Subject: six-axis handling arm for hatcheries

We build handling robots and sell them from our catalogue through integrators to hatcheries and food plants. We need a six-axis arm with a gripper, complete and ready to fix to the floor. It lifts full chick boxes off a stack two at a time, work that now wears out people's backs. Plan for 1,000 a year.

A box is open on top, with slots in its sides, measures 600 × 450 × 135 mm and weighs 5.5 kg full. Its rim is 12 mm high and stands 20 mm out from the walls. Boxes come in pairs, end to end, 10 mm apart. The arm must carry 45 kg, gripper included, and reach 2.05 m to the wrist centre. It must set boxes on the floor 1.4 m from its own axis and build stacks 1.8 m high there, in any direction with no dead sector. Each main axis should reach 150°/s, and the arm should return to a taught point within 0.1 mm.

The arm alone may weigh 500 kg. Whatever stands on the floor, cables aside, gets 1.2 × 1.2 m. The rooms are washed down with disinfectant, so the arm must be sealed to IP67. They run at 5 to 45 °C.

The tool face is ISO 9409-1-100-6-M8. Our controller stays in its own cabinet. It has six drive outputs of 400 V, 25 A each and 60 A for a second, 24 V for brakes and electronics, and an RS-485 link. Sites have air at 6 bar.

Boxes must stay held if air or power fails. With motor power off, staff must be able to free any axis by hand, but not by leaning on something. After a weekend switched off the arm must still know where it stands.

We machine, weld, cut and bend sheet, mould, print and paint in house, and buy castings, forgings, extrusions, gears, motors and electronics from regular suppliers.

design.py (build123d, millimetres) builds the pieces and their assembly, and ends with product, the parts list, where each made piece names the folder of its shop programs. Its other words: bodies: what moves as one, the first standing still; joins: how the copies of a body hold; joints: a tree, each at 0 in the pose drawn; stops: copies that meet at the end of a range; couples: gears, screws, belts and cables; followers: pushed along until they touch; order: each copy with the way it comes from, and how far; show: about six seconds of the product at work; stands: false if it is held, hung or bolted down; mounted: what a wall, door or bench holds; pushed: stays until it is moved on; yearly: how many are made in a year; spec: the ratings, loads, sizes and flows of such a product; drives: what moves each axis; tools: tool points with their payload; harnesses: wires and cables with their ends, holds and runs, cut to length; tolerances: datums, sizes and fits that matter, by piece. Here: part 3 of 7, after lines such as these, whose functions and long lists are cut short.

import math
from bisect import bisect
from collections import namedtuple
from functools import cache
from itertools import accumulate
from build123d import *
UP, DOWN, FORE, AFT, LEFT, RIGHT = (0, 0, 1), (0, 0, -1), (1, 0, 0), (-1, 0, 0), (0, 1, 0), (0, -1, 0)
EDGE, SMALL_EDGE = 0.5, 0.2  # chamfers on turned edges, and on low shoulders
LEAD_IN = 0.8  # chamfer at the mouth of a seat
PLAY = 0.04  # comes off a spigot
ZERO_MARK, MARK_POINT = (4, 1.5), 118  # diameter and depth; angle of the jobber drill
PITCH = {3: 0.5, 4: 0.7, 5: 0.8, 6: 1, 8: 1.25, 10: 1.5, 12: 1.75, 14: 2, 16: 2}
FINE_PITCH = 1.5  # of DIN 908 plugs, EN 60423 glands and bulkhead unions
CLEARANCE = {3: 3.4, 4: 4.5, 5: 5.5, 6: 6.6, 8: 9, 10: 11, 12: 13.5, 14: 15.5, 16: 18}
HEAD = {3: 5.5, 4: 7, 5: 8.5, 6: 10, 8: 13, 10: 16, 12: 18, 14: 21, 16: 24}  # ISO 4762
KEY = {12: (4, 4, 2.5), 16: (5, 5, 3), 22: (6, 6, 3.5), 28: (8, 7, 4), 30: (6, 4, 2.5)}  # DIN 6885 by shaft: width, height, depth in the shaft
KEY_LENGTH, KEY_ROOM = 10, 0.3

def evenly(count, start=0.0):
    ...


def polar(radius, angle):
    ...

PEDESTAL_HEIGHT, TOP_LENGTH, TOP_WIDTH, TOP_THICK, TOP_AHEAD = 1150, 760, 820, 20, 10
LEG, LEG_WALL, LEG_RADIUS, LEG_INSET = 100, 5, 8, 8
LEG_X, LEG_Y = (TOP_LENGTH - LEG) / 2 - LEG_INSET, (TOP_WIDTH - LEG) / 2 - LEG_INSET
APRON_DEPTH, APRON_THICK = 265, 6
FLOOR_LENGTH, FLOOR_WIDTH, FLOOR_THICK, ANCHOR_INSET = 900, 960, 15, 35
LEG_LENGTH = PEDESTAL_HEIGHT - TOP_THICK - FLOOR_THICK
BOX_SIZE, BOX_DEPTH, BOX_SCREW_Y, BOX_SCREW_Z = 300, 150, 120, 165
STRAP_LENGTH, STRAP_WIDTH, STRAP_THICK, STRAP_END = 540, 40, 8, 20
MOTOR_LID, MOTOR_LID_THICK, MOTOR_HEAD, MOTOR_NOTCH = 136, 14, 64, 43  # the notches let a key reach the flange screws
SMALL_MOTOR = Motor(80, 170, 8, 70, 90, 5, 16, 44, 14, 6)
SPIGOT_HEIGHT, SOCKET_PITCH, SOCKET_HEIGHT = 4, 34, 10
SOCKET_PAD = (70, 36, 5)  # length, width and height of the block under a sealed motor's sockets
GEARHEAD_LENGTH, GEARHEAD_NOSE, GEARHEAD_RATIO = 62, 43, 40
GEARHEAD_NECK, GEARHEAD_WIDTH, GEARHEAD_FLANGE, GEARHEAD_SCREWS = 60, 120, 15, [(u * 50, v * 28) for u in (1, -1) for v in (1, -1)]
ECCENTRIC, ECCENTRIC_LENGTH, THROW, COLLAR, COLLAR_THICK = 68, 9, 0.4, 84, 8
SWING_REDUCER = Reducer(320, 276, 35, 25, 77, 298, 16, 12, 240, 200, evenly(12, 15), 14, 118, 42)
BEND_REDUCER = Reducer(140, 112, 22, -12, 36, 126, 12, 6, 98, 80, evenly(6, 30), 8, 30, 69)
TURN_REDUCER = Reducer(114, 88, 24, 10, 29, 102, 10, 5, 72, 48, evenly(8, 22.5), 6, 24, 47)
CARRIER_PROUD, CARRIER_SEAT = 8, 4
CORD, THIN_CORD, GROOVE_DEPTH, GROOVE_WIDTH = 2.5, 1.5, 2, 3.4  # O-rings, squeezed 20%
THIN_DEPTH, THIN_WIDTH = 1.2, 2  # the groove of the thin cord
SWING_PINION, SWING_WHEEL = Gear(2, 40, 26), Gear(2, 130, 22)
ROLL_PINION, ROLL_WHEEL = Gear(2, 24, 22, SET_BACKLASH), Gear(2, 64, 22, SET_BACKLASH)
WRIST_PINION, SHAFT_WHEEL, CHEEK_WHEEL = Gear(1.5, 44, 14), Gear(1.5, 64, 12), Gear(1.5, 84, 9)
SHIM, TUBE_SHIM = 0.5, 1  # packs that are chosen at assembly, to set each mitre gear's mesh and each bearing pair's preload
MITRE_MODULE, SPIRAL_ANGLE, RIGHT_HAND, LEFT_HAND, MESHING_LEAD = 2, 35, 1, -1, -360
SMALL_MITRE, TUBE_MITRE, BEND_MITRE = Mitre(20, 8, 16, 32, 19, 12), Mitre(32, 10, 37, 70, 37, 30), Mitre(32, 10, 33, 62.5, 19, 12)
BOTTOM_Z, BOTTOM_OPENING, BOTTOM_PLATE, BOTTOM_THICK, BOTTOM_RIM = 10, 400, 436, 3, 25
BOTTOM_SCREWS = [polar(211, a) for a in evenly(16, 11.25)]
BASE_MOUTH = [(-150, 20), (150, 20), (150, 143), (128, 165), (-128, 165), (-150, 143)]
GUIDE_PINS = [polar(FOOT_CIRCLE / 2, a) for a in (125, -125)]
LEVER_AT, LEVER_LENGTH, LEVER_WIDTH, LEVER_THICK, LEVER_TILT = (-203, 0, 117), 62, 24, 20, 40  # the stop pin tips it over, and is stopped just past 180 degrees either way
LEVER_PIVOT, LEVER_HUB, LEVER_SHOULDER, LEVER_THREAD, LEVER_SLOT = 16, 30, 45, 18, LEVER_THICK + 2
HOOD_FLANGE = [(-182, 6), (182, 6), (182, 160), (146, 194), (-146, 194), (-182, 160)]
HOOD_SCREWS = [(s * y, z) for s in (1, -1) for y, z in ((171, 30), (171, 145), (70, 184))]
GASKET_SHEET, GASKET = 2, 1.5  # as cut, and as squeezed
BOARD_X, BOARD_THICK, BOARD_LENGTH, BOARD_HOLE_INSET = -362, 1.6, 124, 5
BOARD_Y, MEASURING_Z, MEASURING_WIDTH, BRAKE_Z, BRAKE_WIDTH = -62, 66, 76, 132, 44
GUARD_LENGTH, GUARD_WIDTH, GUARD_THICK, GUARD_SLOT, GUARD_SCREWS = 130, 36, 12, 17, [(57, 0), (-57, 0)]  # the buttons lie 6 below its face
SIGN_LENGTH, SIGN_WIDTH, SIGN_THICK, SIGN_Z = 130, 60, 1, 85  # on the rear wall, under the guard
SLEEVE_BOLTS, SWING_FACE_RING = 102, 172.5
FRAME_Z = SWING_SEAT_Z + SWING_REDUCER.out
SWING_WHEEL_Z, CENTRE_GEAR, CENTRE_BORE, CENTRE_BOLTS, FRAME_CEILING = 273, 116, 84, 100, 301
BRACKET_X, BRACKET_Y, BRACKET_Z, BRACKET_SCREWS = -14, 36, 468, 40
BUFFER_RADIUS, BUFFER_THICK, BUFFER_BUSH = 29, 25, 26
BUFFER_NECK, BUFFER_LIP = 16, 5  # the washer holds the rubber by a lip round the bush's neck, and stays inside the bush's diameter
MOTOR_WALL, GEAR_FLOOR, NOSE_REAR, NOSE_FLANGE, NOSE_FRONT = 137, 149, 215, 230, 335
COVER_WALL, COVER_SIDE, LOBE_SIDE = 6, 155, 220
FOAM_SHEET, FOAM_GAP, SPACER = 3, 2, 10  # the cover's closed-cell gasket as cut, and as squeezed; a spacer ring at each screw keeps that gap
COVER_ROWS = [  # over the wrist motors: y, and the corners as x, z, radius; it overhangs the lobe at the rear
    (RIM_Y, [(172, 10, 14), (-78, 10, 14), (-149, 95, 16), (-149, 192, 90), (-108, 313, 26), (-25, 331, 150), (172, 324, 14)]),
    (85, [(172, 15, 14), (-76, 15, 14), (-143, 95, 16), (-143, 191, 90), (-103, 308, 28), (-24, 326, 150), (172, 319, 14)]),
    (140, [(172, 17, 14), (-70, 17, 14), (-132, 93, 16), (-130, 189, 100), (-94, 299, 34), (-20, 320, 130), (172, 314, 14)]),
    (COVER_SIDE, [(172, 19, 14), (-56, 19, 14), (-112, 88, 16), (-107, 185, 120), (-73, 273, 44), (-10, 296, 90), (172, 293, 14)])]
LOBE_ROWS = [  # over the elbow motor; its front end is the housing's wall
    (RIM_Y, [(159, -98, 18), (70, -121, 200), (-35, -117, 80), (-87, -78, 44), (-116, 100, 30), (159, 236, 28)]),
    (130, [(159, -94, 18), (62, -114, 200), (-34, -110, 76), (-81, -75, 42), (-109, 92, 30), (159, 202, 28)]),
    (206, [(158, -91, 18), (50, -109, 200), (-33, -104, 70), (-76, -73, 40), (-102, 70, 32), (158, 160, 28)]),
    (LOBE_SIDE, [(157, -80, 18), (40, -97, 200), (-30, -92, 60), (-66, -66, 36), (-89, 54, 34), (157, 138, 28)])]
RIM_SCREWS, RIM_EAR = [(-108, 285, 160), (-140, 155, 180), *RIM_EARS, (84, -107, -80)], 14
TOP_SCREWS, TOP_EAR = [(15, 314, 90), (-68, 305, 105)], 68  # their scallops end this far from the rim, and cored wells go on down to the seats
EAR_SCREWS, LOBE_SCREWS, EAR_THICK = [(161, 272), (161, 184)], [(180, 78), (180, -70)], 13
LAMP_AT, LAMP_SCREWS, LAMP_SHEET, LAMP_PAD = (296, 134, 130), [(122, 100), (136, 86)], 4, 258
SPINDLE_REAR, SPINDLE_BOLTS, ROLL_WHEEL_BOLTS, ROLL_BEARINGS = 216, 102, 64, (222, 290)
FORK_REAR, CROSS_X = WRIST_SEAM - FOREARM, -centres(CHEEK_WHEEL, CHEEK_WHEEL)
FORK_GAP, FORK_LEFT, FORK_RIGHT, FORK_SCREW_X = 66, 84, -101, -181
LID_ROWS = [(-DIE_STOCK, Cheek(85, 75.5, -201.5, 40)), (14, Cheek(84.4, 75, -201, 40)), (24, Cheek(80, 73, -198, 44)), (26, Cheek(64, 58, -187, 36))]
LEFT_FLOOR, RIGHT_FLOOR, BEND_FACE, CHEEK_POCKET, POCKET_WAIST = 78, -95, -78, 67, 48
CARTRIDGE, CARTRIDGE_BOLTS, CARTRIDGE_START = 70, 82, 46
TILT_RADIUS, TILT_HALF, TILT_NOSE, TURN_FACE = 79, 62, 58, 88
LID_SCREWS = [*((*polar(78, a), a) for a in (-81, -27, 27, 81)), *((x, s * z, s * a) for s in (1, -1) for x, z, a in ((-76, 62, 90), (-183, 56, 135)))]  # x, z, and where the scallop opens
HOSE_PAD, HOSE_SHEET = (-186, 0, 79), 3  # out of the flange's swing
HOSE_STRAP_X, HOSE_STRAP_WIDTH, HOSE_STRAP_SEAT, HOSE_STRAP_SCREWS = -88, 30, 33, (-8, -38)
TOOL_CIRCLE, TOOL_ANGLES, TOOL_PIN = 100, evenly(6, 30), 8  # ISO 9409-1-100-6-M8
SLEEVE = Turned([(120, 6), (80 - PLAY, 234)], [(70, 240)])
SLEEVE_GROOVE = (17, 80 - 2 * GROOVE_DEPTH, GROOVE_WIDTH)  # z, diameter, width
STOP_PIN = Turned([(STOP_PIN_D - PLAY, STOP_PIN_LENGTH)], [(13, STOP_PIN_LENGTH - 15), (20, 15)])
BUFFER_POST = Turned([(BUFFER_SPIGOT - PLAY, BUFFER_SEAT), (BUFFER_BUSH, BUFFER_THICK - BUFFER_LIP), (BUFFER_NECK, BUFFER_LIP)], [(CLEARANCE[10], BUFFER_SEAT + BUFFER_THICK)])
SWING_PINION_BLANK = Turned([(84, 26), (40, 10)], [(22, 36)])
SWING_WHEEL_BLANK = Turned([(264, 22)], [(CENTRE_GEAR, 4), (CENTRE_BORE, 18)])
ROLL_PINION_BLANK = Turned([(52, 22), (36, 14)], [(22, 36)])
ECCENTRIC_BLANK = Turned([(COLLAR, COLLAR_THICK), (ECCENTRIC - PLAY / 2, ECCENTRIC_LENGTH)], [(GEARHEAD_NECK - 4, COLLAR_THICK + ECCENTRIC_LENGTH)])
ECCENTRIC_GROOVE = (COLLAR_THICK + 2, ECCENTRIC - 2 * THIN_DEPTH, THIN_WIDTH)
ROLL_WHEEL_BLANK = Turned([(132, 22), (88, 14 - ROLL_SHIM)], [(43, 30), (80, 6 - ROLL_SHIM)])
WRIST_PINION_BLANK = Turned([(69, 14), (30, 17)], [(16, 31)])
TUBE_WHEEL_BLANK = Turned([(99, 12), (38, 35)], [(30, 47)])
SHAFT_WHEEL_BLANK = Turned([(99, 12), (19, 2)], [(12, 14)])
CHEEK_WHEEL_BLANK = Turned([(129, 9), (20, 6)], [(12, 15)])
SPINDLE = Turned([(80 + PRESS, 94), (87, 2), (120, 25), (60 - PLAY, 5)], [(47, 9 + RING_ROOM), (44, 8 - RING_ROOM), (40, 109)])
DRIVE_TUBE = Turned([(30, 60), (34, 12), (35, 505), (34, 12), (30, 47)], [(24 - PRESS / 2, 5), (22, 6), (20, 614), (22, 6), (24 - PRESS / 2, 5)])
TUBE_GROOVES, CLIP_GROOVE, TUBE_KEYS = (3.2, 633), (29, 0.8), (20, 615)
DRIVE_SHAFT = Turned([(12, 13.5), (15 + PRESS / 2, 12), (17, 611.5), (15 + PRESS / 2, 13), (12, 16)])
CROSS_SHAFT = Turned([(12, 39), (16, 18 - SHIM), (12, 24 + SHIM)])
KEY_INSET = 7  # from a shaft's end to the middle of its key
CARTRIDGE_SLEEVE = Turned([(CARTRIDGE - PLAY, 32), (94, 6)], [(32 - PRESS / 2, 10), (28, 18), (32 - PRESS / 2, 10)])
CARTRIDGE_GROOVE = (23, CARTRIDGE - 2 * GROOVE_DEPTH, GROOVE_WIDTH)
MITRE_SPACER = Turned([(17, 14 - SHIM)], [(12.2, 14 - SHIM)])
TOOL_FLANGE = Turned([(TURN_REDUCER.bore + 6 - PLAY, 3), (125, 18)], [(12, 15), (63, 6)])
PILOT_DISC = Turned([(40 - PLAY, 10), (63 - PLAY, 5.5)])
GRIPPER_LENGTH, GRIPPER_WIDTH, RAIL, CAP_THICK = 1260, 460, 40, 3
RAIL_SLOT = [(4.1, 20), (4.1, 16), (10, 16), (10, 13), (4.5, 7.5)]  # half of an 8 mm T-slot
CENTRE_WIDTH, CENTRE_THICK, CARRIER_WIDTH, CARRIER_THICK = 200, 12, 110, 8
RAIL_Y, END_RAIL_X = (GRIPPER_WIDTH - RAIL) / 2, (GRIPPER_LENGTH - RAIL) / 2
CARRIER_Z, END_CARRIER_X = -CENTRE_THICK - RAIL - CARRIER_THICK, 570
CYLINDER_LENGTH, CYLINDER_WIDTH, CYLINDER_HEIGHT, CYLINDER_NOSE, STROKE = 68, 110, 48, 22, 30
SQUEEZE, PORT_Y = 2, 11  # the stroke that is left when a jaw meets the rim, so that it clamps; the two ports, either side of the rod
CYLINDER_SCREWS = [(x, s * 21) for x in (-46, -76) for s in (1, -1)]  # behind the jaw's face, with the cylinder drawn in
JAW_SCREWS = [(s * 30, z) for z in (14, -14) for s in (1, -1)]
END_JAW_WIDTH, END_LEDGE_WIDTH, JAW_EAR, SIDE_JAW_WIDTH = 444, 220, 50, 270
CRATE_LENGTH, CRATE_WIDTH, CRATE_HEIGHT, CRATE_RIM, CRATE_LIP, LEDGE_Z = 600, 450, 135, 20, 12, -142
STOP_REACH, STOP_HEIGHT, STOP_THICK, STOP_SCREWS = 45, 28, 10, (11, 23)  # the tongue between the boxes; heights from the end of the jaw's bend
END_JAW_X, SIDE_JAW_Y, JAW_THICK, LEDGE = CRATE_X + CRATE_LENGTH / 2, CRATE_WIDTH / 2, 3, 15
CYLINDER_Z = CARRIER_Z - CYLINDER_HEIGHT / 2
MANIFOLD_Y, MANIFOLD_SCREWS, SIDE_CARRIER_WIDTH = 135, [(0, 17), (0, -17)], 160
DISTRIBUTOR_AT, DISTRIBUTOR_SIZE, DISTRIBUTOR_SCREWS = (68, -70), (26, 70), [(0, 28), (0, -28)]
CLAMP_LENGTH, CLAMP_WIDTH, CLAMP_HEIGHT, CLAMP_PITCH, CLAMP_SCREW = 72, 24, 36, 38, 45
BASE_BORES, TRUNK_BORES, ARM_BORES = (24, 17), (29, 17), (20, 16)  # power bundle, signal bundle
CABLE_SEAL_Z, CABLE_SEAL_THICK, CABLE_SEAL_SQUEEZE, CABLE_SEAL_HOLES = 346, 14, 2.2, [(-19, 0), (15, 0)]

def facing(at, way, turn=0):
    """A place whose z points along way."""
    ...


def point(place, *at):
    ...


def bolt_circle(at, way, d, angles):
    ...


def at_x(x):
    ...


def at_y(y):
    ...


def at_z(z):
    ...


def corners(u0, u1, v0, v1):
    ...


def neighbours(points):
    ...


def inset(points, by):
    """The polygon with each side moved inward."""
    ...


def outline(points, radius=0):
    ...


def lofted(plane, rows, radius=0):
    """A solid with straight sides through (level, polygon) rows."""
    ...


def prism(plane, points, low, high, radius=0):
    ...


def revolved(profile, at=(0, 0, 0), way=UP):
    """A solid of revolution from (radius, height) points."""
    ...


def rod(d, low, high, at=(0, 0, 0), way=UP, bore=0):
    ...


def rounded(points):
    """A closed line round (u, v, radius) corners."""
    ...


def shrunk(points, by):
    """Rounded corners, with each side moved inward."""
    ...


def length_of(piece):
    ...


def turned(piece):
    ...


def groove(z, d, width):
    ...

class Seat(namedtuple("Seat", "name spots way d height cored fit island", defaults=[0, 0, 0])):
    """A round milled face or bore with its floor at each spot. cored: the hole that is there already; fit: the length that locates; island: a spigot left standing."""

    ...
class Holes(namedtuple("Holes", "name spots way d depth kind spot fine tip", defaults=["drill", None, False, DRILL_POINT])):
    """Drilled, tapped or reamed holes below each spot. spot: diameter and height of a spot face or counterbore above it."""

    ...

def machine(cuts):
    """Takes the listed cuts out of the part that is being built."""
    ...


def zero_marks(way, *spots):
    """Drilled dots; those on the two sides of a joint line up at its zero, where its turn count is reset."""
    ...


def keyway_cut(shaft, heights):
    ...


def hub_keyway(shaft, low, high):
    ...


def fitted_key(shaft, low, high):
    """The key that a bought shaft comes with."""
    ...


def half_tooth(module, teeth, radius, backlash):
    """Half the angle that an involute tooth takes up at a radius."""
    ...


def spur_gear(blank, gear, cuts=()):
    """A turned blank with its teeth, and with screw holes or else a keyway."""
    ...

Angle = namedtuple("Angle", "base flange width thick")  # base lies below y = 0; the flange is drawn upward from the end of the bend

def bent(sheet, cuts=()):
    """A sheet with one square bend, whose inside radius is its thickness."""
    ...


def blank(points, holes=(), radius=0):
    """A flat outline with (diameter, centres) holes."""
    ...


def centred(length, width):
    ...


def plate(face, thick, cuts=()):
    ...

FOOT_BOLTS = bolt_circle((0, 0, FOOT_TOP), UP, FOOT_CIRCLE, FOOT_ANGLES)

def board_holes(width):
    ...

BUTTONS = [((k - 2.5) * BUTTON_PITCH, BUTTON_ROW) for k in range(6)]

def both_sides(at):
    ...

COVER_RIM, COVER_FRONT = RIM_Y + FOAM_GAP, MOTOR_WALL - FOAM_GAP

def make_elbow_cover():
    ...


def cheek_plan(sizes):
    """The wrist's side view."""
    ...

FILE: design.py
# ================================================================ gears, shafts and other turned pieces
def end_threads(piece):
    return [Holes("rear end thread", [(0, 0, 0)], DOWN, 4, 10, "tap"), Holes("front end thread", [(0, 0, length_of(piece))], UP, 4, 10, "tap")]


SLEEVE_CUTS = [Holes("screw holes", bolt_circle((0, 0, 0), DOWN, SLEEVE_BOLTS, evenly(4, 45)), DOWN, 7, 7)]
ECCENTRIC_CUTS = [Seat("eccentric bore", [(THROW, 0, length_of(ECCENTRIC_BLANK) + 0.5)], DOWN, GEARHEAD_NECK, length_of(ECCENTRIC_BLANK) + 1, GEARHEAD_NECK - 6, length_of(ECCENTRIC_BLANK) + 0.5),
                  *(Holes("tommy bar hole", [(*polar(COLLAR / 2, a), COLLAR_THICK / 2)], (*polar(1, a), 0), 4, 7, tip=MARK_POINT) for a in evenly(8, 22.5)),
                  zero_marks(AFT, (-COLLAR / 2, 0, COLLAR_THICK / 2))]
SWING_WHEEL_CUTS = [Holes("screw holes", bolt_circle((0, 0, 15), UP, CENTRE_BOLTS, evenly(8)), UP, CLEARANCE[6], 12, spot=(11, 8))]
ROLL_WHEEL_CUTS = [Holes("screw holes", bolt_circle((0, 0, 7), DOWN, ROLL_WHEEL_BOLTS, evenly(12)), DOWN, CLEARANCE[6], 24, spot=(11, 8))]
SPINDLE_CUTS = [Holes("gear threads", bolt_circle((0, 0, 0), DOWN, ROLL_WHEEL_BOLTS, evenly(12)), DOWN, 6, 14, "tap"),
                Holes("screw holes", bolt_circle((0, 0, 105), DOWN, SPINDLE_BOLTS, evenly(12, 15)), DOWN, CLEARANCE[8], 17, spot=(14, 10))]
TUBE_CUTS = [keyway_cut(30, TUBE_KEYS)]
DRIVE_SHAFT_CUTS = [keyway_cut(12, (KEY_INSET, length_of(DRIVE_SHAFT) - KEY_INSET))]
CROSS_SHAFT_CUTS = [keyway_cut(12, (KEY_INSET, length_of(CROSS_SHAFT) - KEY_INSET))]
CARTRIDGE_CUTS = [Holes("screw holes", bolt_circle((0, 0, length_of(CARTRIDGE_SLEEVE)), UP, CARTRIDGE_BOLTS, evenly(4, 45)), UP, CLEARANCE[5], 7)]
FLANGE_TOP = length_of(TOOL_FLANGE)
FLANGE_CUTS = [Holes("screw holes", bolt_circle((0, 0, 8.5), UP, TURN_REDUCER.out_bolts, TURN_REDUCER.out_angles), UP, CLEARANCE[6], 6.5, spot=(11, 7.5)),
               Holes("tool threads", bolt_circle((0, 0, FLANGE_TOP), UP, TOOL_CIRCLE, TOOL_ANGLES), UP, 8, 21, "tap"),
               Holes("pin hole", [(TOOL_CIRCLE / 2, 0, FLANGE_TOP)], UP, TOOL_PIN, 13, "ream"),
               zero_marks(LEFT, (0, TOOL_FLANGE.outer[1][0] / 2, 9))]


@cache
def make_cable_sleeve():
    with BuildPart() as part:
        add(turned(SLEEVE))
        add(groove(*SLEEVE_GROOVE), mode=Mode.SUBTRACT)
        machine(SLEEVE_CUTS)
    return part.part


@cache
def make_stop_pin():
    with BuildPart() as part:
        add(turned(STOP_PIN))
    return part.part


@cache
def make_buffer_bush():
    with BuildPart() as part:
        add(turned(BUFFER_POST))
    return part.part


@cache
def make_eccentric_bush():
    """Its collar stands free under the gearbox's flange. With the gears in mesh and the four screws slack, a tommy bar turns it from below
    until the backlash is right (0.005 a degree); the screws then clamp the collar."""
    with BuildPart() as part:
        add(turned(ECCENTRIC_BLANK))
        add(groove(*ECCENTRIC_GROOVE), mode=Mode.SUBTRACT)
        machine(ECCENTRIC_CUTS)
    return part.part


@cache
def make_forearm_spindle():
    with BuildPart() as part:
        add(turned(SPINDLE))
        machine(SPINDLE_CUTS)
    return part.part


@cache
def make_drive_shaft():
    with BuildPart() as part:
        add(turned(DRIVE_SHAFT))
        machine(end_threads(DRIVE_SHAFT) + DRIVE_SHAFT_CUTS)
    return part.part


@cache
def make_cross_shaft():
    with BuildPart() as part:
        add(turned(CROSS_SHAFT))
        machine(end_threads(CROSS_SHAFT) + CROSS_SHAFT_CUTS)
    return part.part


@cache
def make_bearing_cartridge():
    with BuildPart() as part:
        add(turned(CARTRIDGE_SLEEVE))
        add(groove(*CARTRIDGE_GROOVE), mode=Mode.SUBTRACT)
        machine(CARTRIDGE_CUTS)
    return part.part


@cache
def make_mitre_spacer():
    with BuildPart() as part:
        add(turned(MITRE_SPACER))
    return part.part


@cache
def make_tool_flange():
    with BuildPart() as part:
        add(turned(TOOL_FLANGE))
        machine(FLANGE_CUTS)
    return part.part


@cache
def make_pilot_disc():
    with BuildPart() as part:
        add(turned(PILOT_DISC))
    return part.part


@cache
def make_drive_tube():
    with BuildPart() as part:
        add(turned(DRIVE_TUBE))
        add([groove(z, *CLIP_GROOVE) for z in TUBE_GROOVES], mode=Mode.SUBTRACT)
        machine(TUBE_CUTS)
    return part.part


@cache
def make_swing_pinion():
    return spur_gear(SWING_PINION_BLANK, SWING_PINION)


@cache
def make_swing_wheel():
    return spur_gear(SWING_WHEEL_BLANK, SWING_WHEEL, SWING_WHEEL_CUTS)

@cache
def make_roll_pinion():
    return spur_gear(ROLL_PINION_BLANK, ROLL_PINION)


@cache
def make_roll_wheel():
    return spur_gear(ROLL_WHEEL_BLANK, ROLL_WHEEL, ROLL_WHEEL_CUTS)


@cache
def make_wrist_pinion():
    return spur_gear(WRIST_PINION_BLANK, WRIST_PINION)


@cache
def make_tube_wheel():
    return spur_gear(TUBE_WHEEL_BLANK, SHAFT_WHEEL)


@cache
def make_shaft_wheel():
    return spur_gear(SHAFT_WHEEL_BLANK, SHAFT_WHEEL)


@cache
def make_cheek_wheel():
    return spur_gear(CHEEK_WHEEL_BLANK, CHEEK_WHEEL)


# ================================================================ pedestal
ANCHORS = centred(FLOOR_LENGTH - 2 * ANCHOR_INSET, FLOOR_WIDTH - 2 * ANCHOR_INSET)
ANCHORS += [((a[0] + b[0]) / 2, (a[1] + b[1]) / 2) for a, b, _ in neighbours(ANCHORS)]
LEG_SPOTS = centred(2 * LEG_X, 2 * LEG_Y)
FLOOR_PLATE = blank(centred(FLOOR_LENGTH, FLOOR_WIDTH), [(CLEARANCE[16], ANCHORS), (12, LEG_SPOTS)], 10)  # the small holes vent the legs
TOP_PLATE = blank(centred(TOP_LENGTH, TOP_WIDTH), radius=4)
TOP_CUTS = [Holes("robot threads", [(x - TOP_AHEAD, y, TOP_THICK) for x, y, _ in FOOT_BOLTS], UP, 16, TOP_THICK + 5, "tap"),
            Holes("guide pin holes", [(x - TOP_AHEAD, y, TOP_THICK) for x, y in GUIDE_PINS], UP, 12, 14, "ream to the floor")]
SIDE_APRON, END_APRON = (blank(centred(2 * half - LEG, APRON_DEPTH)) for half in (LEG_X, LEG_Y))
STRAP = blank(corners(-STRAP_WIDTH / 2, STRAP_WIDTH / 2, -BOX_SCREW_Z - STRAP_END, STRAP_LENGTH - BOX_SCREW_Z - STRAP_END), radius=4)
STRAP_CUTS = [Holes("box threads", [(0, s * BOX_SCREW_Z, STRAP_THICK) for s in (1, -1)], UP, 6, STRAP_THICK + 3, "tap")]


@cache
def make_pedestal_leg():
    with BuildPart() as part:
        with BuildSketch():
            RectangleRounded(LEG, LEG, LEG_RADIUS)
            RectangleRounded(LEG - 2 * LEG_WALL, LEG - 2 * LEG_WALL, LEG_RADIUS - LEG_WALL, mode=Mode.SUBTRACT)
        extrude(amount=LEG_LENGTH)
    return part.part


# ================================================================ gripper
TOOL_HOLES = [polar(TOOL_CIRCLE / 2, a + 90) for a in TOOL_ANGLES]
CENTRE_SCREWS = centred(CENTRE_WIDTH - 50, 2 * RAIL_Y)
END_CARRIER_SCREWS = [(x, s * y) for s in (1, -1) for x, y in ((-38, RAIL_Y), (0, RAIL_Y), (END_RAIL_X - END_CARRIER_X, 170))]
SIDE_CARRIER_SCREWS = centred(SIDE_CARRIER_WIDTH - 36, 2 * RAIL_Y)
CENTRE_PLATE = blank(centred(CENTRE_WIDTH, GRIPPER_WIDTH), [(36, [(0, 0)])], 4)
CENTRE_CUTS = [Holes("rail holes", [(x, y, CENTRE_THICK) for x, y in CENTRE_SCREWS], UP, CLEARANCE[6], CENTRE_THICK + 1),
               Holes("flange holes", [(x, y, CENTRE_THICK) for x, y in TOOL_HOLES], UP, CLEARANCE[8], CENTRE_THICK + 1),
               Holes("manifold threads", [(x, y + s * MANIFOLD_Y, CENTRE_THICK) for s in (1, -1) for x, y in MANIFOLD_SCREWS], UP, 5, CENTRE_THICK + 2, "tap"),
               Holes("distributor threads", [(DISTRIBUTOR_AT[0] + x, DISTRIBUTOR_AT[1] + y, CENTRE_THICK) for x, y in DISTRIBUTOR_SCREWS], UP, 5, CENTRE_THICK + 2, "tap"),
               Holes("pin hole", [(0, TOOL_CIRCLE / 2, CENTRE_THICK)], UP, TOOL_PIN, 8, "ream to the floor"),  # blind, so that the pin cannot drop into a box
               Seat("pilot bore", [(0, 0, -0.5)], UP, 40, CENTRE_THICK + 1, 34, CENTRE_THICK + 0.5)]
END_CARRIER = blank(centred(CARRIER_WIDTH, GRIPPER_WIDTH), radius=4)
END_CARRIER_CUTS = [Holes("rail holes", [(x, y, CARRIER_THICK) for x, y in END_CARRIER_SCREWS], UP, CLEARANCE[6], CARRIER_THICK + 1),
                    Holes("cylinder holes", [(END_JAW_X - SQUEEZE - END_CARRIER_X + x, y, CARRIER_THICK) for x, y in CYLINDER_SCREWS], UP, CLEARANCE[6], CARRIER_THICK + 1)]
SIDE_CARRIER = blank(centred(SIDE_CARRIER_WIDTH, GRIPPER_WIDTH), [(126, [(0, 0)])], 4)  # the opening lets the driver reach the flange screws
SIDE_CARRIER_CUTS = [Holes("rail holes", [(x, y, CARRIER_THICK) for x, y in SIDE_CARRIER_SCREWS], UP, CLEARANCE[6], CARRIER_THICK + 1),
                     Holes("cylinder holes", [(y, s * (SIDE_JAW_Y - SQUEEZE + x), CARRIER_THICK) for s in (1, -1) for x, y in CYLINDER_SCREWS], UP, CLEARANCE[6], CARRIER_THICK + 1)]
RAIL_SIDE = [(RAIL / 2, RAIL / 2 - 2), (RAIL / 2 - 2, RAIL / 2), *RAIL_SLOT, *((-x, y) for x, y in RAIL_SLOT[::-1])]
RAIL_SECTION = [(c * x - s * y, s * x + c * y) for c, s in ((1, 0), (0, 1), (-1, 0), (0, -1)) for x, y in RAIL_SIDE]
RAIL_VOID, RAIL_CORNERS = 5, centred(30, 30)
RAIL_VOIDS = [[(x + u, y + v) for u, v in centred(RAIL_VOID, RAIL_VOID)] for x, y in (*RAIL_CORNERS, (0, 0))]
LONG_RAIL, END_RAIL = GRIPPER_LENGTH - 2 * RAIL, GRIPPER_WIDTH - 2 * CAP_THICK
JAW_AXIS = CYLINDER_Z - LEDGE_Z - JAW_THICK  # from the end of the bend up to the cylinder
JAW_TOP = JAW_AXIS + CYLINDER_HEIGHT / 2 - 1.5
JAW_HOLES = [(CLEARANCE[6], [(x, JAW_AXIS + z) for x, z in JAW_SCREWS])]
CENTRE_STOP = blank(corners(-STOP_REACH, 0, 1, 1 + STOP_HEIGHT), radius=2)
CENTRE_STOP_CUTS = [Holes("threads", [(0, z, STOP_THICK / 2) for z in STOP_SCREWS], FORE, 5, 12, "tap")]
END_JAW_HALF = [(END_LEDGE_WIDTH / 2, 0), (END_LEDGE_WIDTH / 2, 4), (END_LEDGE_WIDTH / 2 + 8, 4), (END_LEDGE_WIDTH / 2 + 16, -JAW_EAR), (END_JAW_WIDTH / 2, -JAW_EAR),
                (END_JAW_WIDTH / 2, JAW_AXIS - 8), (84, JAW_AXIS - 8), (58, JAW_TOP)]
END_JAW = Angle(blank(corners(-END_LEDGE_WIDTH / 2, END_LEDGE_WIDTH / 2, -LEDGE, 0)),
                blank(END_JAW_HALF + [(-x, y) for x, y in END_JAW_HALF[::-1]], JAW_HOLES), END_LEDGE_WIDTH, JAW_THICK)
SIDE_JAW = Angle(blank(corners(-SIDE_JAW_WIDTH / 2, SIDE_JAW_WIDTH / 2, -LEDGE, 0)),
                 blank(corners(-SIDE_JAW_WIDTH / 2, SIDE_JAW_WIDTH / 2, 0, JAW_TOP), [*JAW_HOLES, (CLEARANCE[5], [(0, z) for z in STOP_SCREWS])]), SIDE_JAW_WIDTH, JAW_THICK)


def rail(length):
    with BuildPart() as part:
        with BuildSketch():
            add(outline(RAIL_SECTION))
            add([outline(void) for void in RAIL_VOIDS], mode=Mode.SUBTRACT)
        extrude(amount=length / 2, both=True)
    return part.part


# ================================================================ brackets, buffers and gaskets
BRACKET_RISE, BRACKET_REACH = 20, 32  # from the bend to the screws, and to the clamp
CABLE_BRACKET = Angle(blank(corners(-34, 34, -46, 0)), blank(corners(-34, 34, 0, 32), [(CLEARANCE[6], both_sides((BRACKET_SCREWS / 2, BRACKET_RISE)))]), 68, 4)
CABLE_BRACKET_CUTS = [Holes("clamp thread", [(0, -BRACKET_REACH, 0)], DOWN, 6, 7, "tap")]
HOSE_BEND_Y, HOSE_BEND_Z = FORK_LEFT + HOSE_STRAP_SEAT - HOSE_SHEET, HOSE_PAD[2] - HOSE_SHEET  # where the strap's bend begins and ends
HOSE_STRAP = Angle(  # its arm runs back across the top of the fork, and its leg down the left cover
    blank([(-HOSE_STRAP_WIDTH / 2, 0), (-HOSE_STRAP_WIDTH / 2, -24), (80, -80), (80, -136), (112, -136), (112, -62), (HOSE_STRAP_WIDTH / 2, -6), (HOSE_STRAP_WIDTH / 2, 0)],
          [(CLEARANCE[6], [(HOSE_STRAP_X - HOSE_PAD[0], -HOSE_BEND_Y)])]),
    blank(corners(-HOSE_STRAP_WIDTH / 2, HOSE_STRAP_WIDTH / 2, 0, HOSE_BEND_Z - HOSE_STRAP_SCREWS[1] + 12), [(CLEARANCE[6], [(0, HOSE_BEND_Z - z) for z in HOSE_STRAP_SCREWS])]),
    HOSE_STRAP_WIDTH, HOSE_SHEET)
LAMP_BEND = LAMP_PAD + 2 * LAMP_SHEET
LAMP_BRACKET = Angle(blank(corners(-18, 18, LAMP_BEND - LAMP_AT[0] - 18, 0), [(16.5, [(0, LAMP_BEND - LAMP_AT[0])])]),
                     blank(corners(-18, 18, 0, 44), [(CLEARANCE[5], [(LAMP_AT[1] - y, LAMP_AT[2] - 2 * LAMP_SHEET - z) for y, z in LAMP_SCREWS])]), 36, LAMP_SHEET)
BUFFER = blank([polar(BUFFER_RADIUS, a) for a in evenly(5, 90)], [(BUFFER_NECK, [(0, 0)])], 8)
BUFFER_CUTS = [Seat("room for the bush", [(0, 0, BUFFER_THICK - BUFFER_LIP)], DOWN, BUFFER_BUSH, BUFFER_THICK - BUFFER_LIP + 1, BUFFER_NECK)]


LEVER_CUTS = [Holes("pivot hole", [(0, 0, LEVER_THICK)], UP, LEVER_PIVOT, LEVER_THICK + 1, "ream")]


def lever_blank():
    with BuildSketch() as sketch:
        SlotCenterPoint((0, LEVER_LENGTH / 2), (0, 0), LEVER_WIDTH)
        Circle(LEVER_HUB / 2)
    return sketch.sketch.face()


GUARD_CUTS = [Holes("screw holes", [(x, y, GUARD_THICK) for x, y in GUARD_SCREWS], UP, CLEARANCE[4], GUARD_THICK + 1)]


def guard_blank():
    with BuildSketch() as sketch:
        RectangleRounded(GUARD_LENGTH, GUARD_WIDTH, 8)
        SlotCenterToCenter(BUTTONS[-1][0] - BUTTONS[0][0], GUARD_SLOT, mode=Mode.SUBTRACT)
    return sketch.sketch.face()


def bottom_blank(opening=0):
    with BuildSketch() as sketch:
        Circle(BOTTOM_PLATE / 2)
        with Locations(*BOTTOM_SCREWS):
            Circle(CLEARANCE[5] / 2, mode=Mode.SUBTRACT)
        if opening:
            Circle(opening / 2, mode=Mode.SUBTRACT)
    return sketch.sketch.face()


def front_gasket():
    """Follows the front edge of the elbow cover."""
    edge = at_x(COVER_FRONT).to_local_coords(make_elbow_cover().faces().filter_by(Plane.YZ).sort_by(Axis.X)[-1])
    with BuildSketch() as sketch:
        add(edge)
        with Locations(*EAR_SCREWS, *LOBE_SCREWS):
            Circle(SPACER / 2, mode=Mode.SUBTRACT)
    return sketch.sketch.face()


def wrist_gasket():
    with BuildSketch() as sketch:
        add(Face(cheek_plan(LID_ROWS[0][1])))
        Circle(BEND_REDUCER.flange / 2 + 1, mode=Mode.SUBTRACT)
        with Locations((CROSS_X, 0)):
            Circle(CHEEK_POCKET, mode=Mode.SUBTRACT)
        add(outline(corners(CROSS_X, 0, -POCKET_WAIST, POCKET_WAIST)), mode=Mode.SUBTRACT)
        with Locations(*(screw[:2] for screw in LID_SCREWS)):
            Circle(CLEARANCE[4] / 2, mode=Mode.SUBTRACT)
    return sketch.sketch.face()


def hood_gasket():
    with BuildSketch() as sketch:
        add(blank(inset(HOOD_FLANGE, 0.5), [(CLEARANCE[6], HOOD_SCREWS)], 10))
        add(outline(BASE_MOUTH, 10), mode=Mode.SUBTRACT)
    return sketch.sketch.face()


def rim_gasket():
    rims, screws = (COVER_ROWS[0][1], LOBE_ROWS[0][1]), RIM_SCREWS + TOP_SCREWS
    with BuildSketch() as sketch:
        add([Face(rounded(shrunk(rim, 0.3))) for rim in rims])
        add([Face(rounded(shrunk(rim, COVER_WALL + 1))) for rim in rims], mode=Mode.SUBTRACT)
        for spots, radius in ((RIM_SCREWS, 9), (TOP_SCREWS, 12)):
            with Locations(*(spot[:2] for spot in spots)):
                Circle(radius)
        with Locations(*(screw[:2] for screw in screws)):
            Circle(SPACER / 2, mode=Mode.SUBTRACT)
        add(outline(corners(MOTOR_WALL, 200, -200, 400)), mode=Mode.SUBTRACT)  # the front gasket is bonded to its two ends
    return sketch.sketch.face()


# ================================================================ pieces from plate, sheet and profile
@cache
def make_floor_plate():
    return plate(FLOOR_PLATE, FLOOR_THICK)


@cache
def make_pedestal_top():
    return plate(TOP_PLATE, TOP_THICK, TOP_CUTS)


@cache
def make_side_apron():
    return plate(SIDE_APRON, APRON_THICK)


@cache
def make_end_apron():
    return plate(END_APRON, APRON_THICK)


@cache
def make_box_strap():
    return plate(STRAP, STRAP_THICK, STRAP_CUTS)


@cache
def make_centre_plate():
    return plate(CENTRE_PLATE, CENTRE_THICK, CENTRE_CUTS)


@cache
def make_end_cylinder_plate():
    return plate(END_CARRIER, CARRIER_THICK, END_CARRIER_CUTS)


@cache
def make_side_cylinder_plate():
    return plate(SIDE_CARRIER, CARRIER_THICK, SIDE_CARRIER_CUTS)


@cache
def make_long_rail():
    return rail(LONG_RAIL)


@cache
def make_end_rail():
    return rail(END_RAIL)


@cache
def make_end_jaw():
    return bent(END_JAW)


@cache
def make_side_jaw():
    return bent(SIDE_JAW)


@cache
def make_centre_stop():
    """It reaches past the rims' round corners, which lead it in, so that each box is clamped by itself."""
    return plate(CENTRE_STOP, STOP_THICK, CENTRE_STOP_CUTS)


@cache
def make_cable_bracket():
    return bent(CABLE_BRACKET, CABLE_BRACKET_CUTS)


@cache
def make_hose_strap():
    return bent(HOSE_STRAP)


@cache
def make_lamp_bracket():
    return bent(LAMP_BRACKET)


@cache
def make_buffer():
    return plate(BUFFER, BUFFER_THICK, BUFFER_CUTS)


@cache
def make_button_guard():
    """Only a fingertip reaches the brake buttons in its slot; a palm, elbow or knee stays on its face."""
    return plate(guard_blank(), GUARD_THICK, GUARD_CUTS)


@cache
def make_release_sign():
    """Printed: the arm drops when its brake opens; sling or prop it first."""
    return plate(blank(centred(SIGN_LENGTH, SIGN_WIDTH), radius=4), SIGN_THICK)


@cache
def make_connector_gasket():
    return plate(hood_gasket(), GASKET_SHEET)


@cache
def make_bottom_plate():
    return plate(bottom_blank(), BOTTOM_THICK)


@cache
def make_bottom_gasket():
    return plate(bottom_blank(BOTTOM_OPENING), GASKET_SHEET)


@cache
def make_cover_gasket():
    return plate(rim_gasket(), FOAM_SHEET)


@cache
def make_front_gasket():
    return plate(front_gasket(), FOAM_SHEET)


@cache
def make_wrist_gasket():
    return plate(wrist_gasket(), GASKET_SHEET)


@cache
def make_stop_lever():
    return plate(lever_blank(), LEVER_THICK, LEVER_CUTS)


@cache
def make_measuring_board():
    return plate(blank(centred(BOARD_LENGTH, MEASURING_WIDTH), [(3.2, board_holes(MEASURING_WIDTH))]), BOARD_THICK)


@cache
def make_brake_release_board():
    return plate(blank(centred(BOARD_LENGTH, BRAKE_WIDTH), [(3.2, board_holes(BRAKE_WIDTH))]), BOARD_THICK)


# ================================================================ bought drives
def thread(d, at, way, depth, male=False, fine=False):
    return {"male": male, "d": d, "pitch": FINE_PITCH if fine else PITCH[d], "from": list(at), "to": list(point(facing(at, way), 0, 0, -depth))}


def spigot(d):
    """A drive's spigot, h7 as in the catalogue."""
    return d - PLAY / 2


def o_ring(middle, cord=CORD):
    with BuildPart() as part:
        Torus(middle / 2, cord / 2)
    return part.part


def motor_ring(motor):
    """Middle diameter and cord of the O-ring in a motor's flange."""
    cord = THIN_CORD if motor is SMALL_MOTOR else CORD
    return motor.spigot + 3 * cord, cord


def motor_sockets(motor):
    """Mouths of the power and the resolver socket."""
    return [(motor.size / 2 + SOCKET_HEIGHT, s * min(SOCKET_PITCH, 0.3 * motor.size) / 2, motor.sockets - motor.length) for s in (1, -1)]


def motor_groove(motor):
    middle, cord = motor_ring(motor)
    depth, width = (THIN_DEPTH, THIN_WIDTH) if cord == THIN_CORD else (GROOVE_DEPTH, GROOVE_WIDTH)
    return rod(middle + width, -depth, 0, bore=middle - width)


def motor_flange(motor):
    with BuildPart() as part:
        add(prism(at_z, centred(motor.size, motor.size), -motor.flange, 0, motor.size / 10))
        add(rod(spigot(motor.spigot), 0, SPIGOT_HEIGHT))
        chamfer(part.edges().sort_by(Axis.Z)[-1], EDGE)
        with PolarLocations(motor.bolts / 2, 4, 45):
            Hole(CLEARANCE[motor.screw] / 2)
        add(motor_groove(motor), mode=Mode.SUBTRACT)
    return part.part


def motor_room(motor):
    return [rod(0.82 * motor.size, 8 - motor.length, -0.1 * motor.length), rod(motor.shaft + 6.1, -0.1 * motor.length, SPIGOT_HEIGHT)]


def motor_housing(motor, sealed):
    """Flange, ribbed body and end cap; a sealed motor has round sockets."""
    half, cut, cap = motor.size / 2, 0.21 * motor.size, -0.78 * motor.length
    octagon = [(c * x - s * y, s * x + c * y) for c, s in ((1, 0), (0, 1), (-1, 0), (0, -1)) for x, y in ((half, half - cut), (half - cut, half))]
    with BuildPart() as part:
        add(prism(at_z, inset(octagon, 1.5), cap, -motor.flange, 4))
        add(lofted(at_z, [(-motor.length, inset(octagon, 3)), (3 - motor.length, octagon), (cap, octagon)], 4))
        add([rod(HEAD[motor.screw] + 4, -motor.length, -motor.flange, at) for at in bolt_circle((0, 0, 0), UP, motor.bolts, evenly(4, 45))], mode=Mode.SUBTRACT)
        flutes = [prism(at_z, corners(half - 4, half, y - 2, y + 2), cap + 12, -motor.flange - 12) for y in (0.42 * half, -0.42 * half)]
        add([Rot(0, 0, a) * flute for a in evenly(4) for flute in flutes], mode=Mode.SUBTRACT)
        if sealed:  # the socket block, the seam of the end cover, and its four sunk screws
            add(Pos(0, 0, motor.sockets + 3 - motor.length) * prism(at_x, centred(*SOCKET_PAD[:2]), half - 6, half + SOCKET_PAD[2], 8))
            add(prism(at_z, centred(motor.size + 2, motor.size + 2), 9 - motor.length, 10 - motor.length) - prism(at_z, inset(octagon, 1), -motor.length, cap, 3), mode=Mode.SUBTRACT)
            for x, y in inset(octagon, 9)[::2]:
                add([rod(9, -motor.length, 3 - motor.length, (x, y, 0), bore=7), rod(3, -motor.length, 2 - motor.length, (x, y, 0))], mode=Mode.SUBTRACT)
        add(motor_flange(motor))
        add(motor_room(motor), mode=Mode.SUBTRACT)
        for at, d in zip(motor_sockets(motor), (21 if motor is SMALL_MOTOR else 26, 15)):
            add(rod(d, -SOCKET_HEIGHT, 0, at, FORE) if sealed else facing(at, FORE) * prism(at_z, centred(d - 3, 13), -SOCKET_HEIGHT, 0))
    return part.part


def upright_motor_housing(motor):
    """A smooth square body with notched corners, a head that carries the sockets, and a projecting lid."""
    def plan(size):
        return [(c * x - s * y, s * x + c * y) for c, s in ((1, 0), (0, 1), (-1, 0), (0, -1)) for x, y in ((size / 2, MOTOR_NOTCH), (MOTOR_NOTCH, MOTOR_NOTCH), (MOTOR_NOTCH, size / 2))]
    half, end = motor.size / 2, -motor.length
    with BuildPart() as part:
        add(prism(at_z, plan(motor.size - 4), end + MOTOR_HEAD, -motor.flange, 7))
        add(prism(at_z, plan(motor.size - 1), end + MOTOR_LID_THICK, end + MOTOR_HEAD, 7))
        add(prism(at_z, plan(MOTOR_LID), end, end + MOTOR_LID_THICK, 7))
        fillet(part.edges().group_by(Axis.Z)[0], 3)
        for way, (length, width, height) in ((1, SOCKET_PAD), (-1, (70, 30, 3))):  # the socket block, and a blanking plate opposite
            add(Pos(0, 0, end + motor.sockets) * prism(at_x, centred(length, width), way * (half - 6), way * (half + height), 6))
        for seat in [*(facing((x, y, end), DOWN) for x, y in centred(motor.size - 12, 60)), *(facing((-half - 3, y, end + motor.sockets), AFT) for y in (22, -22))]:  # sunk screws
            add([seat * rod(9, -3, 0, bore=7), seat * rod(3, -2, 0)], mode=Mode.SUBTRACT)
        add(motor_flange(motor))
        add(motor_room(motor), mode=Mode.SUBTRACT)
        add([rod(d, -SOCKET_HEIGHT, 0, at, FORE) for at, d in zip(motor_sockets(motor), (26, 15))])
    return part.part


def motor_ring_part(motor, bore, start, end):
    """Stator, brake or resolver: a ring in the housing, between two shares of its length."""
    with BuildPart() as part:
        add(rod(0.82 * motor.size, -end * motor.length, -start * motor.length, bore=bore))
    return part.part


def motor_rotor(motor):
    with BuildPart() as part:
        add([rod(motor.shaft + 6, 12 - motor.length, motor.collar), rod(0.52 * motor.size, -0.62 * motor.length, -0.14 * motor.length)])
        add([rod(motor.shaft, motor.collar, motor.reach), fitted_key(motor.shaft, motor.collar + 3, motor.reach - 3)])
        add(rod(motor.tap, motor.reach - 2.5 * motor.tap, motor.reach), mode=Mode.SUBTRACT)
    return part.part


def case_ring(reducer):
    """Middle diameter and height of the O-ring on a case's spigot."""
    return reducer.body - GROOVE_DEPTH, -math.copysign(6, reducer.thick)


def reducer_case(reducer):
    z = case_ring(reducer)[1]
    with BuildPart() as part:
        add(rod(spigot(reducer.body), -reducer.rear, reducer.out - CARRIER_PROUD, bore=spigot(reducer.carrier) + 0.1))
        chamfer(part.edges().filter_by(GeomType.CIRCLE).group_by(SortBy.RADIUS)[-1], LEAD_IN)
        add(rod(reducer.flange, *sorted((0, reducer.thick)), bore=reducer.body - 1))
        with PolarLocations(reducer.bolts / 2, reducer.count, 180 / reducer.count):
            Hole(reducer.screw / 2 + 0.25 + 0.25 * (reducer.screw > 6))
        add(rod(reducer.body, z - GROOVE_WIDTH / 2, z + GROOVE_WIDTH / 2, bore=reducer.body - 2 * GROOVE_DEPTH), mode=Mode.SUBTRACT)
    return part.part


def carrier_spots(reducer, z):
    return bolt_circle((0, 0, z), UP, reducer.out_bolts, reducer.out_angles)


def input_bearing(reducer, play=0):
    """The bearing that locates a reducer's input in its carrier."""
    return rod(reducer.bore + 10 + 2 * play, 4 - play, 12 + play, bore=reducer.bore - 4)


def reducer_carrier(reducer, pilot=0, through=False):
    with BuildPart() as part:
        add(rod(spigot(reducer.carrier), -reducer.rear, reducer.out, bore=reducer.bore))
        chamfer(part.edges().filter_by(GeomType.CIRCLE), EDGE)
        if through:
            machine([Holes("screw holes", carrier_spots(reducer, 9 - reducer.rear), DOWN, CLEARANCE[reducer.out_screw], 60, spot=(14, 10))])
        else:
            add([rod(reducer.out_screw, -2.2 * reducer.out_screw, 0, at) for at in carrier_spots(reducer, reducer.out)], mode=Mode.SUBTRACT)
        add(input_bearing(reducer, PLAY), mode=Mode.SUBTRACT)
        if pilot:
            add(rod(pilot, reducer.out - 4, reducer.out), mode=Mode.SUBTRACT)
        if reducer is SWING_REDUCER:
            add(rod(SWING_FACE_RING + GROOVE_WIDTH, reducer.out - GROOVE_DEPTH, reducer.out, bore=SWING_FACE_RING - GROOVE_WIDTH), mode=Mode.SUBTRACT)
        else:  # the cap that keeps the oil in
            add(rod(reducer.bore + 2, reducer.out - 8, reducer.out - 5))
    return part.part


def carrier_threads(reducer):
    return [thread(reducer.out_screw, at, UP, 2.2 * reducer.out_screw) for at in carrier_spots(reducer, reducer.out)]


INPUT_NOSE = 35  # from the end of the motor's shaft to the tip of the input gear


def input_gear(reducer, motor):
    """The reducer's sun gear, keyed on the motor's shaft."""
    with BuildPart() as part:
        add(rod(reducer.bore - 2, motor.collar, motor.reach + INPUT_NOSE, bore=CLEARANCE[motor.tap]))
        add([rod(motor.shaft, motor.collar, motor.reach + 1), hub_keyway(motor.shaft, motor.collar, motor.reach)], mode=Mode.SUBTRACT)
    return part.part


BEND_INPUT_SEAT, TURN_INPUT_SEAT, INPUT_STUB = -BEND_REDUCER.rear - 1, SMALL_MITRE.back + SHIM - TURN_FACE, 14


def input_keyway(seat):
    return keyway_cut(12, [seat - INPUT_STUB / 2])


def input_shaft(reducer, seat):
    end = seat - INPUT_STUB
    with BuildPart() as part:
        add([rod(reducer.bore - 0.1, -reducer.rear, reducer.out - 8.1), input_bearing(reducer), rod(17, seat, -reducer.rear), rod(12, end, seat)])
        machine([input_keyway(seat)])
        add(rod(4, end, end + 10), mode=Mode.SUBTRACT)
    return part.part


CENTRE_TOP = SWING_WHEEL_Z + SWING_WHEEL_BLANK.bore[0][1]
CENTRE_SPOTS = bolt_circle((0, 0, CENTRE_TOP), UP, CENTRE_BOLTS, evenly(8))


@cache
def make_swing_reducer_centre_gear():
    with BuildPart() as part:
        add([rod(CENTRE_GEAR - PLAY, FRAME_Z, CENTRE_TOP, bore=CENTRE_BORE), rod(SWING_REDUCER.bore - 0.1, FRAME_Z - 30, FRAME_Z + SWING_REDUCER.rear, bore=CENTRE_BORE)])
        add(facing((0, 0, FRAME_Z), DOWN) * input_bearing(SWING_REDUCER))
        add([rod(6, -13, 0, at) for at in CENTRE_SPOTS], mode=Mode.SUBTRACT)
    return part.part


GEARHEAD_REACH = GEARHEAD_NOSE + length_of(ROLL_PINION_BLANK) - 1
GEARHEAD_THREADS = bolt_circle((0, 0, -GEARHEAD_LENGTH), DOWN, SMALL_MOTOR.bolts, evenly(4, 45))


@cache
def make_roll_gearbox_case():
    with BuildPart() as part:
        add(rod(GEARHEAD_NECK - PLAY / 2, 0, GEARHEAD_NOSE - 2))
        chamfer(part.edges().sort_by(Axis.Z)[-1], LEAD_IN)
        add([prism(at_z, centred(width, SMALL_MOTOR.size), -thick, 0, 8) for width, thick in ((SMALL_MOTOR.size, GEARHEAD_LENGTH), (GEARHEAD_WIDTH, GEARHEAD_FLANGE))])
        with Locations(*GEARHEAD_SCREWS):
            Hole(CLEARANCE[8] / 2)
        add([motor_groove(SMALL_MOTOR), *(rod(SMALL_MOTOR.screw, -12, 0, at, DOWN) for at in GEARHEAD_THREADS)], mode=Mode.SUBTRACT)
        add([rod(SMALL_MOTOR.spigot, -GEARHEAD_LENGTH, SPIGOT_HEIGHT + 1 - GEARHEAD_LENGTH), rod(54, -GEARHEAD_LENGTH, 14), rod(30.1, 0, GEARHEAD_NOSE)], mode=Mode.SUBTRACT)
    return part.part


@cache
def make_roll_gearbox_input():
    low, high = SMALL_MOTOR.collar, SMALL_MOTOR.reach + 1
    with BuildPart() as part:
        add(rod(53.9, low, high + 3))
        add([rod(SMALL_MOTOR.shaft, low, high), hub_keyway(SMALL_MOTOR.shaft, low, high)], mode=Mode.SUBTRACT)
    return part.part


@cache
def make_roll_gearbox_output():
    with BuildPart() as part:
        add([rod(53.9, SMALL_MOTOR.reach + 4.5 - GEARHEAD_LENGTH, 13.9), rod(30, 0, GEARHEAD_NOSE), rod(22, 0, GEARHEAD_REACH), fitted_key(22, GEARHEAD_NOSE + 3, GEARHEAD_REACH - 3)])
        add(rod(8, GEARHEAD_REACH - 20, GEARHEAD_REACH), mode=Mode.SUBTRACT)
    return part.part


def mitre_gear(gear, hand):
    """A ground spiral mitre gear, with hub, bore and keyway finished to order; its apex is the origin and the heel of a tooth stands on +x."""
    m, cone = MITRE_MODULE, MITRE_MODULE * gear.teeth / math.sqrt(2)
    toe = 1 - gear.face / cone

    def on_cone(height, share):
        return (cone + height) * share / math.sqrt(2), (cone - height) * share / math.sqrt(2)

    def tooth_end(share):
        flank = [(on_cone(h * m, share), share * (cone + h * m) * math.radians(half_tooth(m, gear.teeth * math.sqrt(2), cone + h * m, 0.2))) for h in (-1.4, -0.6, 0, 0.5, 1)]
        twist = hand * math.sqrt(2) * math.tan(math.radians(SPIRAL_ANGLE)) * math.log(share)
        return Rot(0, 0, math.degrees(twist)) * Wire.make_polygon([(r, y, z) for (r, z), y in flank] + [(r, -y, z) for (r, z), y in flank[::-1]])

    heel, tip = on_cone(-1.25 * m, 1), on_cone(-1.25 * m, toe)
    back = max(heel[1] + 2, gear.web + 7)
    tooth = Solid.make_loft([tooth_end(share) for share in (toe + 0.01, (toe + 1) / 2, 0.99)])
    with BuildPart() as part:
        add(revolved([(gear.bore / 2, gear.web), (tip[0] - 2, gear.web), tip, heel, (heel[0] - 2, back), (gear.hub / 2, back), (gear.hub / 2, gear.back), (gear.bore / 2, gear.back)]))
        add([Rot(0, 0, a) * tooth for a in evenly(gear.teeth)])
        add(hub_keyway(gear.bore, gear.web, gear.back), mode=Mode.SUBTRACT)
    return part.part


def bearing_ring(bearing, inner):
    """The inner ring, or the outer ring with the rolling elements."""
    race = bearing.bore + 0.35 * (bearing.outside - bearing.bore)
    with BuildPart() as part:
        if inner:
            add(rod(race, 0, bearing.width, bore=bearing.bore))
        else:
            add([rod(bearing.outside, 0, bearing.width, bore=bearing.bore + bearing.outside - race), rod(bearing.outside - 1, 0.3, bearing.width - 0.3, bore=race + PLAY)])
    return part.part


def lip_seal(seal):
    """Its open side, at z = 0, faces the oil."""
    r, out, w = seal.bore / 2, seal.outside / 2, seal.width
    k = min(out - r, w, 10) / 10  # small seals have the same section in proportion
    with BuildPart() as part:
        add(revolved([(r + k, w), (out, w), (out, 0), (out - 2.5 * k, 0), (out - 2.5 * k, w - 3 * k), (r + 4 * k, w - 3 * k), (r + 3.5 * k, 2 * k), (r + k, 2 * k), (r, 3.5 * k)]))
    return part.part

# ================================================================ other bought parts
@cache
def cap_screw(d, length):
    with BuildPart() as part:
        add(revolved([(0, -length), (d / 2, -length), (d / 2, 0), (HEAD[d] / 2, 0), (HEAD[d] / 2, 0.9 * d), (HEAD[d] / 2 - 0.1 * d, d), (0, d)]))
        with BuildSketch(at_z(d)):
            RegularPolygon(0.4 * d, 6, major_radius=False)
        extrude(amount=-0.55 * d, mode=Mode.SUBTRACT)
    return part.part


@cache
def ring(outside, height, bore=0):
    """A washer, bush or dowel pin, standing on z = 0."""
    with BuildPart() as part:
        add(rod(outside, 0, height, bore=bore))
    return part.part


def key(shaft):
    with BuildPart() as part:
        with BuildSketch():
            SlotOverall(KEY_LENGTH, KEY[shaft][0], rotation=90)
        extrude(amount=KEY[shaft][1])
    return part.part


def fitting(d, length, flats, height, bore, inside=0):
    """A gland or push-in fitting: its thread points to -z, and inside is what stands out beyond the thread."""
    with BuildPart() as part:
        with BuildSketch():
            RegularPolygon(flats / 2, 6, major_radius=False)
        extrude(amount=5)
        add([rod(d, -length, 0), rod(d - 2.5, -length - inside, 0), revolved([(0, 5), (flats / 2 - 1, 5), (flats / 2 - 1, height - 3), (flats / 2 - 3, height), (0, height)])])
        Hole(bore / 2)
    return part.part


@cache
def make_lever_screw():
    """z = 0 is the end of its shoulder."""
    with BuildPart() as part:
        add([rod(12, -LEVER_THREAD, 0), rod(LEVER_PIVOT - PLAY, 0, LEVER_SHOULDER), rod(24, LEVER_SHOULDER, LEVER_SHOULDER + 11)])
        with BuildSketch(at_z(LEVER_SHOULDER + 11)):
            RegularPolygon(4, 6, major_radius=False)
        extrude(amount=-6, mode=Mode.SUBTRACT)
    return part.part


@cache
def make_earth_stud():
    """The ring terminal lies between its collar and its nut."""
    with BuildPart() as part:
        add(rod(6, -10, 14))
        with BuildSketch(at_z(0), at_z(6)):
            RegularPolygon(5, 6, major_radius=False)
        extrude(amount=5)
    return part.part


def diamond_pin(d, shank, head):
    """The second pin of a pair: its head is relieved along x, so that it only clocks the piece."""
    with BuildPart() as part:
        add(prism(at_z, [(0.4 * d, 0), (0, 0.56 * d), (-0.4 * d, 0), (0, -0.56 * d)], shank, shank + head))
        add(rod(d - PLAY, shank, shank + head), mode=Mode.INTERSECT)
        add(rod(d, 0, shank))
    return part.part


def screw_plug(d):
    """DIN 908, on its bonded seal."""
    with BuildPart() as part:
        add([rod(d, -10, 0), rod(d + 7, 0, 1.5), rod(d + 5, 1.5, 4.5)])
        with BuildSketch(at_z(4.5)):
            RegularPolygon(d / 4, 6, major_radius=False)
        extrude(amount=-7, mode=Mode.SUBTRACT)
    return part.part


@cache
def make_oil_plug():
    return screw_plug(12)


@cache
def make_test_plug():
    return screw_plug(16)


@cache
def make_drain_valve():
    with BuildPart() as part:
        add([nut(12, 17, 6), rod(12, -10, 18)])
    return part.part


@cache
def make_cable_seal():
    """It turns with the frame, and shuts the top of the cable sleeve round the two bundles."""
    with BuildPart() as part:
        add(rod(CENTRE_BORE + 2 * CABLE_SEAL_SQUEEZE, 0, CABLE_SEAL_THICK))
        chamfer(part.edges().filter_by(GeomType.CIRCLE), 3)
        add([rod(d, 0, CABLE_SEAL_THICK, (*at, 0)) for at, d in zip(CABLE_SEAL_HOLES, TRUNK_BORES)], mode=Mode.SUBTRACT)
    return part.part


@cache
def make_retaining_ring():
    with BuildPart() as part:
        add(rod(34, 0, 0.7, bore=CLIP_GROOVE[0]))
        add(prism(at_z, corners(-20, 0, -2, 2), 0, 1), mode=Mode.SUBTRACT)
    return part.part


def cable_clamp(bores):
    """A twin clamp; the power bundle runs along y on its +x side."""
    with BuildPart() as part:
        add(prism(at_y, corners(-CLAMP_LENGTH / 2, CLAMP_LENGTH / 2, 0, CLAMP_HEIGHT), -CLAMP_WIDTH / 2, CLAMP_WIDTH / 2, 3))
        add([rod(d, -CLAMP_WIDTH, CLAMP_WIDTH, (s * CLAMP_PITCH / 2, 0, CLAMP_HEIGHT / 2), LEFT) for s, d in zip((1, -1), bores)], mode=Mode.SUBTRACT)
        Hole(CLEARANCE[6] / 2)
    return part.part


SOCKET_FLANGE, SOCKET_OUT, SOCKET_IN = 4, 24, 16


def socket_ring(socket):
    """Middle diameter of the O-ring under a socket's flange."""
    return socket.d + 6 + THIN_CORD
